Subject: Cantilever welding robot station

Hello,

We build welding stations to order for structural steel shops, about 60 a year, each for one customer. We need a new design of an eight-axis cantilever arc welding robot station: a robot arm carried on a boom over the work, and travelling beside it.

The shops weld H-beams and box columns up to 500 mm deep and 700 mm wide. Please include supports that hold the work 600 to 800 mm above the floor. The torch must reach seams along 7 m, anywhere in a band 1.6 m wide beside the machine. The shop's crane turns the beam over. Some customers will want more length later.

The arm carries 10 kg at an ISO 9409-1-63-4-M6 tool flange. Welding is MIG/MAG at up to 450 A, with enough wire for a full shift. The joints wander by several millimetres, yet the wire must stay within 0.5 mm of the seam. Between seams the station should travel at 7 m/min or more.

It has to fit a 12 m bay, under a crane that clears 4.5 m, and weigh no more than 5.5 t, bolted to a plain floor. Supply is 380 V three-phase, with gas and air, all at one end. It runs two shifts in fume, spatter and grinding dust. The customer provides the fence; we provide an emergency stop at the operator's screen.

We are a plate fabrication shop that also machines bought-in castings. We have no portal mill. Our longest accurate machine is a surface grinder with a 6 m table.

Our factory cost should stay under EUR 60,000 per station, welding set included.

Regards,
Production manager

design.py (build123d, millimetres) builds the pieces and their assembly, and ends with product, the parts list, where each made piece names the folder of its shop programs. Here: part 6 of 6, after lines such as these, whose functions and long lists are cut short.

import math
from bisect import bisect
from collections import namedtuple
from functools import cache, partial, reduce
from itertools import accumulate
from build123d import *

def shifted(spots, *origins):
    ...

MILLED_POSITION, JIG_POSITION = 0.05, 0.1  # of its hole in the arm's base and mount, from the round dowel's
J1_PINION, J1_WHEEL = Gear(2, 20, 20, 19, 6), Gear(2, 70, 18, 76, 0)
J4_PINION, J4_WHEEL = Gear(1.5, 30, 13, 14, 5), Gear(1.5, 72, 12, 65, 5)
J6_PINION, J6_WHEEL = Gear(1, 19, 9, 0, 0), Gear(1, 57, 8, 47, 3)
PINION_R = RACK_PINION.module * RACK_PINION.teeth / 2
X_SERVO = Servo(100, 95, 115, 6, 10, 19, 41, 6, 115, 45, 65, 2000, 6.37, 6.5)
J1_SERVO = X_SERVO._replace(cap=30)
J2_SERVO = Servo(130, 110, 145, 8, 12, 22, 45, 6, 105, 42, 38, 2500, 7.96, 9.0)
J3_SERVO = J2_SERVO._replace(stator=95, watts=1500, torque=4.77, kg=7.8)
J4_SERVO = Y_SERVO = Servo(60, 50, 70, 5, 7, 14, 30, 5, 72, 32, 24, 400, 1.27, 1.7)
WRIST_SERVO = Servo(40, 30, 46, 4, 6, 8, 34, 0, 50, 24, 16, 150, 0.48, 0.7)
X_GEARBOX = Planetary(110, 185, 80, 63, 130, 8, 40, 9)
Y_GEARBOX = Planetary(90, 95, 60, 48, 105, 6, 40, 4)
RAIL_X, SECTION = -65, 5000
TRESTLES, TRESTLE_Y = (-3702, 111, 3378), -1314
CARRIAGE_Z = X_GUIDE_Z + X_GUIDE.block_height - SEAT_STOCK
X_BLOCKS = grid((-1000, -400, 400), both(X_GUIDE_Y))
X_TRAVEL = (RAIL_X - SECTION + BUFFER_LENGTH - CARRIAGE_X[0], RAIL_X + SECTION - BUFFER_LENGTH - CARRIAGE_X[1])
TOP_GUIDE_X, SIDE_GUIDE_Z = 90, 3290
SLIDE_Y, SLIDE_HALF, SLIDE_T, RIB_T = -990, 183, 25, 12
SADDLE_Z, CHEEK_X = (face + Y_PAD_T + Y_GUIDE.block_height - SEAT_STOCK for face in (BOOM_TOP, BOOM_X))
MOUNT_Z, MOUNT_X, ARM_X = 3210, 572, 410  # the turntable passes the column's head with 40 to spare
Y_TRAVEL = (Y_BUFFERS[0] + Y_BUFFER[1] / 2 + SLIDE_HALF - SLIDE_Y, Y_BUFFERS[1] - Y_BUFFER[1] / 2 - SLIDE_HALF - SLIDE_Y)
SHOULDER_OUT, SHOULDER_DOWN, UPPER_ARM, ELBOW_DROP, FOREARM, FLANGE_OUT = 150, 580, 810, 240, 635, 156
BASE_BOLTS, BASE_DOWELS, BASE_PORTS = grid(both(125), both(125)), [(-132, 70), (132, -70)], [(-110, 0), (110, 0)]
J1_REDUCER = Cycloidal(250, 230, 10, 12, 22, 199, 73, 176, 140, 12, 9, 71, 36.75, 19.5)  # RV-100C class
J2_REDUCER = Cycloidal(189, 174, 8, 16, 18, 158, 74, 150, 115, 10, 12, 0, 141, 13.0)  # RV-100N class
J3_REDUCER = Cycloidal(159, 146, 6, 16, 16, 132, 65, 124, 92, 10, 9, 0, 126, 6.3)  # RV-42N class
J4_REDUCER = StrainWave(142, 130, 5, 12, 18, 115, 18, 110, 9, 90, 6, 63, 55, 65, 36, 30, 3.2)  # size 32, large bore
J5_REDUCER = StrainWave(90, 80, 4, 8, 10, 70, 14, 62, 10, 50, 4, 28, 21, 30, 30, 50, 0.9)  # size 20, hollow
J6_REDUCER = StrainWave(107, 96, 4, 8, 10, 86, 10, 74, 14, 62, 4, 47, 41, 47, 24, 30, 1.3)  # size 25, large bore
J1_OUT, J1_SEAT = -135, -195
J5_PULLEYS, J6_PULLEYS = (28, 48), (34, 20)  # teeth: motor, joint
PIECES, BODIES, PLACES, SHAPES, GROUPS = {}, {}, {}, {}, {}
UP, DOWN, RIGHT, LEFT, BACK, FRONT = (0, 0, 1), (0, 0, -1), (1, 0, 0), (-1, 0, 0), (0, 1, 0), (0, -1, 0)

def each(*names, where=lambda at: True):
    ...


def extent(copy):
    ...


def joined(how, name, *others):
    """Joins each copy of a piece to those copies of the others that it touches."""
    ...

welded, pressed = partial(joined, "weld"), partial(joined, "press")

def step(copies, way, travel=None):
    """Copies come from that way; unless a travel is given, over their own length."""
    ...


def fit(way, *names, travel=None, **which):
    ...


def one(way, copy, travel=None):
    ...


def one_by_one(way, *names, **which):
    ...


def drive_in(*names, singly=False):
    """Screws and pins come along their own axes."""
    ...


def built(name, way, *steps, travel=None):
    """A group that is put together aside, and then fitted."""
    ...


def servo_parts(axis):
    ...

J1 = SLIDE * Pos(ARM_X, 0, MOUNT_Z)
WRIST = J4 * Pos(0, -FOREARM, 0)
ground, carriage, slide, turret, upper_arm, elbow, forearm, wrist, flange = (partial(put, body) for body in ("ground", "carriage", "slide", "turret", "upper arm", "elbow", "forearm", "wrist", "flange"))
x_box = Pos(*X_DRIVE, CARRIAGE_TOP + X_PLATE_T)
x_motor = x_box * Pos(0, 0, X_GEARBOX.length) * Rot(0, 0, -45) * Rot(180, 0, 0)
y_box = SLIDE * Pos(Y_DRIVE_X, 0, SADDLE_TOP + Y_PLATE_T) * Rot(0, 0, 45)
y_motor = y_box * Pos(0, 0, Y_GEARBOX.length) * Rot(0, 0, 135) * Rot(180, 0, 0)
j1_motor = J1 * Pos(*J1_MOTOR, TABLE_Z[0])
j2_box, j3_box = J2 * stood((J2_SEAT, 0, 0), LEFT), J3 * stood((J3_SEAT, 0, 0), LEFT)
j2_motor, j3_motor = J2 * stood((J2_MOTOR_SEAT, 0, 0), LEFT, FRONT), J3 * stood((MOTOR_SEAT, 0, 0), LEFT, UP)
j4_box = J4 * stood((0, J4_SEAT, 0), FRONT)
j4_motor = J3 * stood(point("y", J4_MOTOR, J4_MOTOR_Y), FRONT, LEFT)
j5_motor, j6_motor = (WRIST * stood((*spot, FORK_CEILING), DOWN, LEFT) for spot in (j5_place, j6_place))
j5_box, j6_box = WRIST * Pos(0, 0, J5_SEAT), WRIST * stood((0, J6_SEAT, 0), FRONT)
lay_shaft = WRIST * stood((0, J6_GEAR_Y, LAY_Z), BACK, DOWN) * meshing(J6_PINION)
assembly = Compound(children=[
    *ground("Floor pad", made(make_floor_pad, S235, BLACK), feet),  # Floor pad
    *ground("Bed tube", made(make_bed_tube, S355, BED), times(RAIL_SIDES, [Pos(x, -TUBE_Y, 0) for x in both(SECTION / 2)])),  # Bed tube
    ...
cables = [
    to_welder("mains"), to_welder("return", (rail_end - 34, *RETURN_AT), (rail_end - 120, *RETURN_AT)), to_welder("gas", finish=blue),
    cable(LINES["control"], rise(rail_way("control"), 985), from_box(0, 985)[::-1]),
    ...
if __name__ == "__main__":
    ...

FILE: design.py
    def bed_section(name, side):
        half = lambda *names: [c for c in each(*names) if side * (extent(c).center().X - RAIL_X) > 0]
        near = lambda copies, way: [c for c in copies if way * extent(c).center().Y > 0]
        return built(name, UP, step(near(half("Bed tube"), 1), UP), step(half("Cross tie"), FRONT), step(near(half("Bed tube"), -1), FRONT), step(half("Rack ledge"), UP), step(half("Limit dog"), UP),
                     step(half("X guide pad", "X rack pad"), UP), step(half("X guide shoulder", "X rack shoulder"), UP),
                     step(half("Tube plug"), (side, 0, 0)), step(near(half("Foot sole"), 1), BACK), step(near(half("Foot sole"), -1), FRONT), step(half("Foot cheek"), UP))

    def trestle(k):
        here = lambda at: abs(at.X - TRESTLES[k]) < 1
        lower, upper = each("Trestle flange", where=here)
        ribs = each("Trestle rib", where=here)
        return built(f"trestle {k + 1}", UP, one(UP, lower), fit(UP, "Trestle web", where=here), one(UP, upper), step(ribs[:3], RIGHT), step(ribs[3:], LEFT),
                     fit(DOWN, "Leg web", where=here), fit(DOWN, "Leg flange", where=here), fit(DOWN, "Leg sole", where=here))

    def rack_drive(axis):
        return built(f"{axis} drive", UP, fit(UP, f"{axis} drive plate"), fit(UP, f"{axis} gearbox", f"{axis} gearbox output", f"{axis} gearbox input"), drive_in(f"{axis} gearbox screw"),
                     fit(DOWN, f"{axis} pinion"), fit(DOWN, f"{axis} pinion washer"), drive_in(f"{axis} pinion screw"), fit(UP, *servo_parts(axis)), drive_in(f"{axis} motor screw")) + drive_in(f"{axis} plate washer", f"{axis} plate screw")

    def geared_motor(axis, shaft):
        return built(f"{axis} motor", tuple(-v for v in shaft), fit(UP, *servo_parts(axis)), fit(shaft, f"{axis} O-ring"), fit(shaft, f"{axis} pinion"), fit(shaft, f"{axis} pinion washer"), drive_in(f"{axis} pinion screw")) + drive_in(f"{axis} motor screw")

    def inline_joint(axis):
        return (fit(LEFT, f"{axis} case O-ring") + fit(LEFT, f"{axis} case", f"{axis} carrier") + drive_in(f"{axis} case screw", f"{axis} relief plug")
                + built(f"{axis} motor", RIGHT, fit(UP, *servo_parts(axis)), fit(LEFT, f"{axis} O-ring", f"{axis} input", travel=70), drive_in(f"{axis} input screw")) + drive_in(f"{axis} motor screw"))

    def bearing(name, k, way):
        return step([f"{name}-{k}", f"{name} inner-{k}"], way, 100)

    rail_order = [
        *fit(UP, "Floor pad"), *bed_section("left bed", -1), *bed_section("right bed", 1), *drive_in("Jack screw", "Foot bolt"), *one(FRONT, "Splice plate-1"), *one(BACK, "Splice plate-2"), *drive_in("Splice screw", "Splice dowel"),
        *fit(UP, "X guide"), *one_by_one(UP, "X rack"), *drive_in("X guide screw", "X rack screw"), *fit(UP, "Trough floor"), *fit(UP, "X chain", "X chain end"), *drive_in("X chain screw"),
        *fit(UP, "Front deck"), *fit(UP, "Tow bracket"), *drive_in("Tow bracket screw"), *fit(UP, "Trough deck"), *drive_in("Deck screw"),
        *(entry for x, _ in X_BLOCKS[::-2] for entry in fit(LEFT, "X block", where=lambda at: at.X == x, travel=SECTION + x + 200)),
        *built("inlet plate", RIGHT, fit(UP, "Inlet plate"), fit(RIGHT, "Return socket"), fit(LEFT, "Return socket nut", travel=30), drive_in("Rail earth lug", "Rail earth washer", "Rail earth screw")), *fit(LEFT, "End plate"), *drive_in("End plate screw", "X buffer"), *fit(RIGHT, "Inlet"), *drive_in("Inlet screw"),
        *built("carriage plate", UP, fit(UP, "Carriage plate"), fit(UP, "X limit switch"), one(UP, "X switch nut-1", 25), one(DOWN, "X switch nut-2", 25), fit(DOWN, "Pinion guard"), drive_in("Pinion guard screw")),
        *drive_in("X block screw", "Tow screw"), *rack_drive("X")]
    column_order = [
        *built("column", UP, fit(UP, "Column flange"), fit(UP, "Back wall"), fit(RIGHT, "Console wall"), fit(LEFT, "Welder wall"), fit(FRONT, "Diaphragm"), fit(FRONT, "Front wall"), fit(UP, "Gusset"), fit(UP, "Neck plate"),
               one(UP, "Side flare-1"), one(UP, "Side flare-2"), fit(UP, "Front flare"), fit(UP, "Head plate")),
        *drive_in("Column bolt", "Column dowel", singly=True), *one(RIGHT, "Hatch-1"), *one(LEFT, "Hatch-2"), *fit(RIGHT, "Port cover"), *drive_in("Hatch screw"),
        *drive_in("Lead trim", "Slot trim", "Column grommet", "Column earth lug", "Column earth washer", "Column earth screw"),
        *built("boom", UP, fit(UP, "Chain side"), fit(RIGHT, "Boom top", "Boom bottom"), fit(RIGHT, "Root frame", "Tip frame"), fit(RIGHT, "Guide side"), fit(DOWN, "Boom foot"), one(UP, "Y guide pad-1"), one(RIGHT, "Y guide pad-2"), fit(UP, "Y rack pad"),
               one(UP, "Y guide shoulder-1"), one(RIGHT, "Y guide shoulder-2"), fit(UP, "Y rack shoulder")),
        *drive_in("Boom bolt", "Boom dowel"), *one(UP, "Y guide-1"), *one(RIGHT, "Y guide-2"), *one_by_one(UP, "Y rack"), *drive_in("Y guide screw", "Y rack screw"),
        *fit(FRONT, "Y block", where=lambda at: at.Y > SLIDE_Y, travel=1800), *fit(FRONT, "Y block", where=lambda at: at.Y < SLIDE_Y, travel=1800), *fit(RIGHT, "Y buffer", "Y limit switch"), *drive_in("Y buffer screw", "Y switch screw"),
        *built("slide", (1, 0, 1), fit(UP, "Slide cheek"), fit(UP, "Saddle"), fit(LEFT, "Striker"), fit(RIGHT, "Arm mount"), fit(RIGHT, "Slide rib", "Slide knee")), *drive_in("Y block screw"), *rack_drive("Y"), *drive_in("Slide earth lug", "Slide earth washer", "Slide earth screw", "Boom trim"),
        *fit(UP, "Top bellows frame"), *fit(RIGHT, "Side bellows frame"), *fit(UP, "Top tip bellows", "Top tail bellows"), *fit(RIGHT, "Side tip bellows", "Side tail bellows"), *fit(FRONT, "Tip cap"), *fit(BACK, "Tail cap"), *drive_in("Cap screw", "Bellows screw"),
        *fit(LEFT, "Chain tray"), *drive_in("Tray screw"), *built("chain guard", UP, fit(UP, "Guard band"), one(LEFT, "Guard cheek-1"), one(RIGHT, "Guard cheek-2")), *drive_in("Guard screw"),
        *fit(UP, "Y chain", "Y chain end"), *built("tow arm", UP, fit(UP, "Tow arm"), fit(RIGHT, "Tow post"), fit(UP, "Tow plate")), *drive_in("Tow post screw", "Y chain screw", "Tray nut", "Tow plate screw")]
    wrist_order = [
        *fit(UP, "Fork"), *built("J5 unit", UP, fit(UP, "J5 case", "J5 output", "J5 wave generator"), fit(DOWN, "J5 pulley")), *drive_in("J5 case screw"),
        *built("cross shaft", UP, fit(UP, "Bearing sleeve"), bearing("Cross bearing", 1, DOWN), bearing("Cross bearing", 2, UP), fit(UP, "Cross shaft"), fit(UP, "Cross mitre"), drive_in("Cross mitre pin")), *fit(DOWN, "J6 pulley"), *drive_in("Pulley pin"),
        *built("wrist head", UP, fit(UP, "Wrist head"), drive_in("J6 seal", "J6 grease plug", "Mitre grease plug"),
               built("lay shaft", FRONT, fit(UP, "Lay shaft"), bearing("Lay bearing", 1, BACK), fit(BACK, "Bearing spacer"), bearing("Lay bearing", 2, BACK), fit(BACK, "Mitre collar"), fit(BACK, "Lay mitre"), drive_in("Lay mitre pin")), drive_in("Spacer screw"),
               built("J6 unit", FRONT, fit(UP, "J6 case", "J6 output", "J6 wave generator"), fit(BACK, "J6 wheel")), drive_in("J6 case screw"), fit(FRONT, "Nose cover"), drive_in("Nose screw"),
               fit(FRONT, "J6 sleeve"), fit(FRONT, "Tool flange"), drive_in("Tool flange screw", "Tool dowel")),
        *drive_in("Wrist head screw"),
        *built("wrist motors", DOWN, fit(UP, "Motor plate"), fit(UP, *servo_parts("J5")), fit(UP, *servo_parts("J6")), drive_in("Wrist motor washer", "Wrist motor screw"), fit(DOWN, "J5 motor pulley", "J6 motor pulley", travel=40), drive_in("J5 pulley screw", "J6 pulley screw")), *drive_in("Motor plate washer", "Motor plate screw"),
        {"put": ["J5 belt-1"], "in_place": "wound"}, {"put": ["J6 belt-1"], "in_place": "wound"}, *fit(DOWN, "Belt cover"), *drive_in("Belt cover screw"), *fit(BACK, "Wrist power plug", "Wrist signal plug", travel=40)]
    elbow_order = [
        *fit(UP, "Elbow"), *drive_in("Elbow grommet", "J4 grease plug"), *inline_joint("J3"), *fit(FRONT, "J4 seal"), *built("J4 unit", FRONT, fit(UP, "J4 case", "J4 output", "J4 wave generator"), fit(BACK, "J4 wheel"), fit(FRONT, "J4 sleeve")), *drive_in("J4 case screw"), *geared_motor("J4", FRONT),
        *fit(FRONT, "Forearm"), *drive_in("Forearm screw"), *fit(FRONT, "Fork dowel", "Fork diamond pin"), *built("wrist", FRONT, wrist_order), *drive_in("Fork screw", singly=True)]
    arm_order = [
        *fit(UP, "Turret"), *fit(LEFT, "Window insert"), *drive_in("Turret grommet"), *inline_joint("J2"), *fit(UP, "Turret dowel", "Turret diamond pin"), *built("turntable", UP, fit(UP, "Turntable"), fit(UP, "J1 sleeve"), drive_in("Grease plug")), *drive_in("Turret screw"),
        *built("J1 unit", UP, fit(UP, "J1 case", "J1 carrier", "J1 input"), fit(DOWN, "J1 wheel"), drive_in("J1 wheel screw")), *drive_in("J1 case screw"), *geared_motor("J1", UP), *built("base", UP, fit(UP, "Base"), fit(DOWN, "J1 seal")), *drive_in("J1 carrier screw"), *fit(UP, "Base grommet", "Web plug"), *drive_in("J1 stop", "J1 stop screw"),
        *fit(BACK, "Socket gasket"), *built("socket plate", BACK, fit(UP, "Socket plate"), fit(BACK, "Harness plug", "Small harness plug"), fit(FRONT, "Plug nut", "Small plug nut", travel=30), drive_in("Board standoff"), fit(FRONT, "Brake board"), drive_in("Board screw")), *drive_in("Socket plate screw"),
        *built("upper arm", LEFT, fit(UP, "Upper arm"), fit(RIGHT, "Carrier O-ring", travel=50)), *drive_in("J2 carrier screw"), *built("elbow", RIGHT, elbow_order), *drive_in("J3 carrier screw", "Hub plug"), *fit(LEFT, "Shoulder cap", "Elbow cap"), *drive_in("Hub cap screw"), *fit(UP, "Base dowel", "Base diamond pin", "Base O-ring")]
    outfit_order = [
        *built("hood", UP, fit(UP, "Hood"), fit(FRONT, "Hood front"), fit(BACK, "Hood back")), *fit(BACK, "Plug shield"), *drive_in("Hood screw"), *fit(BACK, "Pack clamp"), *drive_in("Pack clamp screw"),
        *fit(BACK, "Feeder bracket"), *drive_in("Feeder bracket screw"), *fit(DOWN, "Wire feeder"), *drive_in("Feeder screw"),
        *built("tracker", FRONT, fit(UP, "Tracker bracket"), fit(FRONT, "Seam tracker"), drive_in("Tracker screw")), *fit(FRONT, "Torch mount", "Torch neck"), *drive_in("Torch screw"),
        *fit(UP, "Apron", "Welder stand", "Oil pump", "Junction box"), *drive_in("Apron screw", "Stand screw"), *drive_in("Lug screw", singly=True), *fit(UP, "Cooler", "Power source", "Power source lid"), *drive_in("Cooler screw", "Cooler nut"),
        *built("drum shelf", BACK, fit(UP, "Drum shelf"), fit((0, 1, -1), "Shelf strut"), fit(UP, "Drum stop")), *drive_in("Shelf screw"), *fit(UP, "Wire drum", "Drum hood", travel=60),
        *fit(FRONT, "Cleaner stand", "Torch cleaner", "Cleaner valves", "Spatter tray"), *drive_in("Cleaner screw"),
        *built("wall knuckle", RIGHT, fit(UP, "Wall plate"), one(RIGHT, "Plain knuckle-1")), *drive_in("Wall screw"),
        *built("inner link", DOWN, fit(UP, "Inner link"), one(LEFT, "Tapped knuckle-1"), one(RIGHT, "Tapped knuckle-2")), *one(UP, "Knuckle bolt-1"),
        *built("outer link", UP, fit(UP, "Outer link"), one(UP, "Plain knuckle-2"), one(UP, "Tapped knuckle-3")), *one(UP, "Knuckle bolt-2"),
        *fit(UP, "Screen bracket"), *drive_in("Bracket bolt"), *fit(BACK, "Screen"), *drive_in("Screen screw", "Stop button"), *fit(DOWN, "Stop button nut", travel=30),
        *step(each("Side cover")[:4], FRONT), *step(each("Side cover")[4:], BACK), *one(FRONT, "Joint cover-1"), *one(BACK, "Joint cover-2"), *drive_in("Cover screw"),
        *trestle(0), *trestle(1), *trestle(2)]

    def hinge(name, on, moves, place, axis, span=None):
        return {"name": name, "type": "hinge", "on": on, "moves": moves, "at": list(place.position), "axis": axis, **({"range": span} if span else {})}

    def spins(body, on, place, axis):
        return hinge(body, on, body, place, axis)

    def couple(follows, drive, ratio, follower, driver, **more):
        return {"follows": follows, "drive": drive, **({"ratio": ratio} if ratio else {}), "between": [name if name[-2] == "-" else f"{name}-1" for name in (follower, driver)], **more}

    def pinned(spots, face, into, position):
        round_hole, diamond_hole = ([*spot, face + 7 * into] for spot in spots)
        return {"datums": [[spots[0][0], 0, face], round_hole], "features": [{"at": diamond_hole, "size": "H7", "position": position}]}

    def servo_drive(joint, servo, ratio, efficiency, limit, speed, **more):
        """Rated torque from the motor and gearing; the peak is three times that, or what the reducer bears."""
        rated = servo.torque * ratio * efficiency
        return {"joint": joint, "by": [f"{joint} stator-1", f"{joint} rotor-1"], "rated": round(rated), "peak": round(min(3 * rated, limit), 1), "speed": speed, "brake": True, **more}

    top_pleats, side_pleats = ([f"{side} {end} bellows" for end in ("tip", "tail")] for side in ("Top", "Side"))
    per_mm = math.degrees(1 / PINION_R)
    j1_stage, j4_stage, j6_stage = (wheel.teeth / pinion.teeth for wheel, pinion in ((J1_WHEEL, J1_PINION), (J4_WHEEL, J4_PINION), (J6_WHEEL, J6_PINION)))

    product = {
        "name": "Eight-axis cantilever arc welding robot",
        "yearly": 60,
        "pieces": PIECES,
        "bodies": BODIES,
        "joins": [
            # Screws that have no lock nut go in with medium threadlocker, except the earth screws with their serrated washers, the jack screws and the knuckles' bolts.
            # The cases and outputs of the J1, J4, J5 and J6 reducers, and the heads of all carrier screws, are bedded in liquid gasket.
            # MAG fillet and butt welds
            *welded("Bed tube", "Cross tie", "X guide pad", "Rack ledge", "Limit dog", "Foot sole", "Foot cheek", "Tube plug"), *welded("Foot sole", "Foot cheek"), *([ledge, pad, "weld"] for ledge, pad in zip(each("Rack ledge"), each("X rack pad"))),
            *welded("Trestle web", "Trestle flange", "Trestle rib"), *welded("Trestle flange", "Trestle rib", "Leg web", "Leg flange"), *welded("Leg flange", "Leg web", "Leg sole"), *welded("Leg web", "Leg sole"),
            *(seam for wall in ("Console wall", "Welder wall", "Back wall") for seam in welded(wall, "Column flange", "Neck plate", "Gusset", "Diaphragm")), *welded("Front wall", "Column flange", "Neck plate", "Gusset", "Console wall", "Welder wall"),
            *welded("Back wall", "Console wall", "Welder wall"), *welded("Gusset", "Column flange"), *welded("Side flare", "Neck plate", "Front flare", "Head plate"), *welded("Front flare", "Neck plate", "Head plate"),
            *welded("Chain side", "Boom top", "Boom bottom", "Boom foot", "Root frame", "Tip frame"), *welded("Guide side", "Boom top", "Boom bottom", "Boom foot"), *welded("Boom top", "Root frame", "Tip frame", "Y rack pad"), *welded("Root frame", "Boom bottom"),
            ["Y guide pad-1", "Boom top-1", "weld"], ["Y guide pad-2", "Guide side-1", "weld"],
            *([pad, strip, "weld"] for seat_name in ("X rack", "Y guide", "Y rack") for pad, strip in zip(each(f"{seat_name} pad"), each(f"{seat_name} shoulder"))),
            ["X guide pad-3", "X guide shoulder-1", "weld"], ["X guide pad-2", "X guide shoulder-2", "weld"],
            *welded("Slide cheek", "Saddle", "Arm mount", "Slide rib", "Slide knee", "Striker"), *welded("Arm mount", "Slide rib", "Slide knee"), *welded("Tow arm", "Tow post", "Tow plate"),
            *welded("Drum shelf", "Shelf strut", "Drum stop"), ["Wall plate-1", "Plain knuckle-1", "weld"],
            *(["Inner link-1", k, "weld"] for k in ("Tapped knuckle-1", "Tapped knuckle-2")), *(["Outer link-1", k, "weld"] for k in ("Plain knuckle-2", "Tapped knuckle-3")),
            # TIG corner welds
            *welded("Hood", "Hood front", "Hood back"), *welded("Guard band", "Guard cheek"),
            *pressed("Column dowel", "Carriage plate"), *pressed("Boom dowel", "Head plate"), *pressed("Base dowel", "Base"), *pressed("Turret dowel", "Turret"), *pressed("Fork dowel", "Forearm"),
            *pressed("Base diamond pin", "Base"), *pressed("Turret diamond pin", "Turret"), *pressed("Fork diamond pin", "Forearm"), *pressed("Splice dowel", "Splice plate"), *pressed("Tool dowel", "Tool flange"),
            *pressed("J4 wheel", "J4 wave generator"), *pressed("J6 wheel", "J6 wave generator"), *pressed("J5 pulley", "J5 wave generator"), *pressed("J4 seal", "Elbow"), *pressed("J6 seal", "Wrist head"),
            *pressed("J1 seal", "Base"), *pressed("Base", "Base grommet", "Web plug"), *pressed("Lead trim", "Welder wall"), *pressed("Slot trim", "Console wall"), *pressed("Boom trim", "Chain side"),
            *pressed("Column grommet", "Console wall", "Front wall"), *pressed("Turret", "Window insert", "Turret grommet"), *pressed("Elbow grommet", "Elbow"),
            *pressed("Wrist power plug", "J5 stator", "J6 stator"), *pressed("Wrist signal plug", "J5 encoder", "J6 encoder"),
            *pressed("Cross bearing inner", "Cross shaft"), *pressed("Lay bearing inner", "Lay shaft"),
            *pressed("Cross mitre pin", "Cross shaft"), *pressed("Pulley pin", "Cross shaft"), *pressed("Lay mitre pin", "Lay shaft"),
            *joined("glue", "J1 sleeve", "Turntable"), *joined("glue", "J4 sleeve", "J4 output"), *joined("glue", "J6 sleeve", "J6 output"),  # retaining compound, which seals the grease in too
            ["Cross bearing-1", "Bearing sleeve-1", "glue"],  # retaining compound on the locating bearing; the other floats
            ["Wire drum-1", "Drum shelf-1", "rests"], ["Drum hood-1", "Wire drum-1", "rests"],
            *joined("glue", "Top bellows frame", *top_pleats), *joined("glue", "Saddle", *top_pleats), *joined("glue", "Side bellows frame", *side_pleats), *joined("glue", "Slide cheek", *side_pleats),
        ],
        # Bed sections, column and boom are aligned and bolted first; their dowel holes are then drilled and reamed through both pieces.
        # The arm is exchanged as a whole: the hole of its diamond pin is placed from that of its round dowel.
        "tolerances": {
            "together": [["Splice plate", "Bed tube"], ["Column flange", "Carriage plate"], ["Boom foot", "Head plate"]],
            "Base": pinned(BASE_DOWELS, 0, -1, MILLED_POSITION), "Arm mount": pinned(shifted(BASE_DOWELS, (ARM_X, 0)), MOUNT_Z, 1, JIG_POSITION),
        },
        "joints": [
            {"name": "X", "type": "slide", "on": "ground", "moves": "carriage", "at": [0, 0, CARRIAGE_Z], "axis": RIGHT, "range": X_TRAVEL},
            # On both slides the limit switches end the working stroke, 2,000 on Y; the ranges run on to the buffers.
            {"name": "Y", "type": "slide", "on": "carriage", "moves": "slide", "at": [TOP_GUIDE_X, SLIDE_Y, SADDLE_Z], "axis": BACK, "range": Y_TRAVEL},
            hinge("J1", "slide", "turret", J1 * Pos(0, 0, J1_SEAT), DOWN, [-165, 165]),
            hinge("J2", "turret", "upper arm", j2_box, RIGHT, [-135, 80]),
            hinge("J3", "upper arm", "elbow", j3_box, RIGHT, [-75, 163]),
            hinge("J4", "elbow", "forearm", j4_box, FRONT, [-180, 180]),
            hinge("J5", "forearm", "wrist", j5_box, UP, [-130, 130]),
            hinge("J6", "wrist", "flange", j6_box, FRONT, [-360, 360]),
            spins("X pinion", "carriage", x_box, UP), spins("X rotor", "carriage", x_motor, UP), spins("Y pinion", "slide", y_box, UP), spins("Y rotor", "slide", y_motor, UP),
            spins("J1 wheel", "turret", J1 * Pos(0, 0, J1_SEAT), UP), spins("J1 rotor", "turret", j1_motor, UP), spins("J2 rotor", "turret", j2_motor, RIGHT), spins("J3 rotor", "elbow", j3_motor, RIGHT),
            spins("J4 wheel", "elbow", j4_box, FRONT), spins("J4 rotor", "elbow", j4_motor, FRONT), spins("J5 input", "forearm", j5_box, UP), spins("J5 rotor", "forearm", j5_motor, UP),
            spins("J6 wheel", "wrist", j6_box, FRONT), spins("lay shaft", "wrist", lay_shaft, FRONT), spins("cross shaft", "wrist", j5_box, UP), spins("J6 rotor", "forearm", j6_motor, UP),
        ],
        "stops": [
            {"joint": "X", "at": X_TRAVEL[0], "between": ["Carriage plate-1", "X buffer-3"]}, {"joint": "X", "at": X_TRAVEL[1], "between": ["Carriage plate-1", "X buffer-1"]},
            {"joint": "Y", "at": Y_TRAVEL[0], "between": ["Striker-1", "Y buffer-1"]}, {"joint": "Y", "at": Y_TRAVEL[1], "between": ["Striker-1", "Y buffer-2"]},
        ],
        "couples": [
            couple("X pinion", "X", per_mm, "X pinion", "X rack-6", unit=True), couple("X rotor", "X pinion", X_GEARBOX.ratio, "X gearbox input", "X gearbox output", unit=True),
            couple("Y pinion", "Y", per_mm, "Y pinion", "Y rack-2", unit=True), couple("Y rotor", "Y pinion", Y_GEARBOX.ratio, "Y gearbox input", "Y gearbox output", unit=True),
            couple("J1 wheel", "J1", J1_REDUCER.ratio, "J1 input", "J1 carrier", unit=True), couple("J1 rotor", "J1 wheel", -j1_stage, "J1 pinion", "J1 wheel"),
            couple("J2 rotor", "J2", J2_REDUCER.ratio, "J2 input", "J2 carrier", unit=True), couple("J3 rotor", "J3", -J3_REDUCER.ratio, "J3 input", "J3 carrier", unit=True),
            couple("J4 wheel", "J4", -J4_REDUCER.ratio, "J4 wave generator", "J4 output", unit=True), couple("J4 rotor", "J4 wheel", -j4_stage, "J4 pinion", "J4 wheel"),
            couple("J5 input", "J5", -J5_REDUCER.ratio, "J5 wave generator", "J5 output", unit=True), couple("J5 rotor", "J5 input", None, "J5 motor pulley", "J5 pulley", belt="J5 belt-1"),
            couple("J6 wheel", "J6", -J6_REDUCER.ratio, "J6 wave generator", "J6 output", unit=True), couple("lay shaft", "J6 wheel", -j6_stage, "Lay shaft", "J6 wheel"),
            couple("cross shaft", "lay shaft", 1, "Cross mitre", "Lay mitre", unit=True),
            couple("J6 rotor", "cross shaft", None, "J6 motor pulley", "J6 pulley", belt="J6 belt-1"),
        ],
        "drives": [
            servo_drive("X", X_SERVO, 1000 * X_GEARBOX.ratio / PINION_R, 0.92, 10000, 133), servo_drive("Y", Y_SERVO, 1000 * Y_GEARBOX.ratio / PINION_R, 0.92, 4800, 150),
            servo_drive("J1", J1_SERVO, j1_stage * J1_REDUCER.ratio, 0.8, 2450, 203), servo_drive("J2", J2_SERVO, J2_REDUCER.ratio, 0.8, 2500, 203), servo_drive("J3", J3_SERVO, J3_REDUCER.ratio, 0.68, 1029, 180),
            servo_drive("J4", J4_SERVO, j4_stage * J4_REDUCER.ratio, 0.7, 88.5, 330), servo_drive("J5", WRIST_SERVO, J5_PULLEYS[1] / J5_PULLEYS[0] * J5_REDUCER.ratio, 0.7, 45.5, 360),
            servo_drive("J6", WRIST_SERVO, J6_PULLEYS[1] / J6_PULLEYS[0] * j6_stage * J6_REDUCER.ratio, 0.65, 32.6, 600, **{"with": "J5"}),
        ],
        "tools": [{"on": "Tool flange-1", "at": list((WRIST * Pos(0, -FLANGE_OUT, 0)).position), "payload_kg": 10}],
        "slings": [[copy, "carriage", "slide"] for copy in each(*top_pleats, *side_pleats)],
        # Supplies, from the controller's cabinet through the inlet:
        #   380 V three-phase behind the cabinet's isolator, 40 A breaker and residual-current device: mains cable, 4 x 16 mm2, to the power source, which draws 36.5 A.
        #   39 V, 500 A on 120 mm2: weld cable to the feeder, and on in the torch cable's water-cooled conductor; return cable to its own insulated socket, so that no weld current crosses a bearing.
        #   Earth, 16 mm2: a wire from the inlet's earth contact to the rail, and others on to column and slide; each motor has its own earth core.
        #   Each earth lug lies on a bare, masked pad under a screw of its own with a serrated washer.
        #   Eight servo drives on a 540 V link, each with a 24 V brake output: X, J1 and J2 to 20 A on 2.5 mm2; J3 to 12 A and Y to 5 A on 1.5 mm2; J4, J5 and J6 to 5 A on 0.75 mm2.
        #   Each motor lead has three phases, earth and a brake pair; each encoder lead has 5 V, 0.2 A, its data pair and the back-up cell's pair.
        #   The arm's leads come in three trunks to the plugs on its base: J1 to J3, J4 to J6, and the encoders. Its brake pairs pass the brake board; the fused 3.6 V cell is there too.
        #   Each brake has a release core of its own, 24 V, 1 A, fused on the board, from a key selector and a hold-to-run button in a hand-held box on a 15 m lead from the cabinet: one axis at a time; the drives run only with the selector off.
        #   24 V, 10 A: control cable to the junction box's fuses, and from there to screen (2.5 A), oil pump (1 A), torch cleaner (1 A), power source's interface, and the limit switches' inputs.
        #   The stop button's two channels, the limit switches and the cabinet's reach monitor, which reads all eight encoders, open the safety relay, which cuts all drives, drops the brakes and stops the arc.
        #   42 V, 5 A from the power source: feeder lead for its motor and gas valve, with the cores of collision sensor and seam tracker, which go on inside the torch cable.
        #   Shielding gas goes from the inlet by the power source to the feeder's valve, coolant from the cooler to the feeder and back, and both on to the torch in its cable.
        #   Air at 6 bar goes to the torch cleaner, and oil to the rail's six runner blocks; the slide's blocks, the racks and the gears are greased.
        "cables": cables,
        "order": [*rail_order, *column_order, *built("arm", DOWN, arm_order), *drive_in("Base bolt", singly=True), *outfit_order],
        "show": [
            {"move": {"X": -1500, "Y": -250, "J1": -25, "J2": -20, "J3": 55, "J4": -90, "J5": 20, "J6": -90}, "seconds": 1.2},
            {"move": {"X": 2700}, "seconds": 2.5, "steady": True},
            {"move": {"Y": 300, "J1": 30, "J2": -30, "J3": 70, "J4": -60, "J5": 35, "J6": -180}, "seconds": 1},
            {"move": {"X": 1200, "Y": 0, "J1": 0, "J2": 0, "J3": 0, "J4": 0, "J5": 0, "J6": 0}, "seconds": 1},
            {"move": {"X": 600, "Y": 1400}, "seconds": 1},
            {"move": {"X": 0, "Y": 0}, "seconds": 1},
        ],
        "stands": False,
        "mounted": each("Floor pad", "Leg sole"),  # on M16 floor anchors, inside a fence or light curtain; these belong to the site and are left out
        "spec": {"grams": 4700000, "volts": 380, "mates": [["Tool flange-1", "PCD 63"]]},
    }
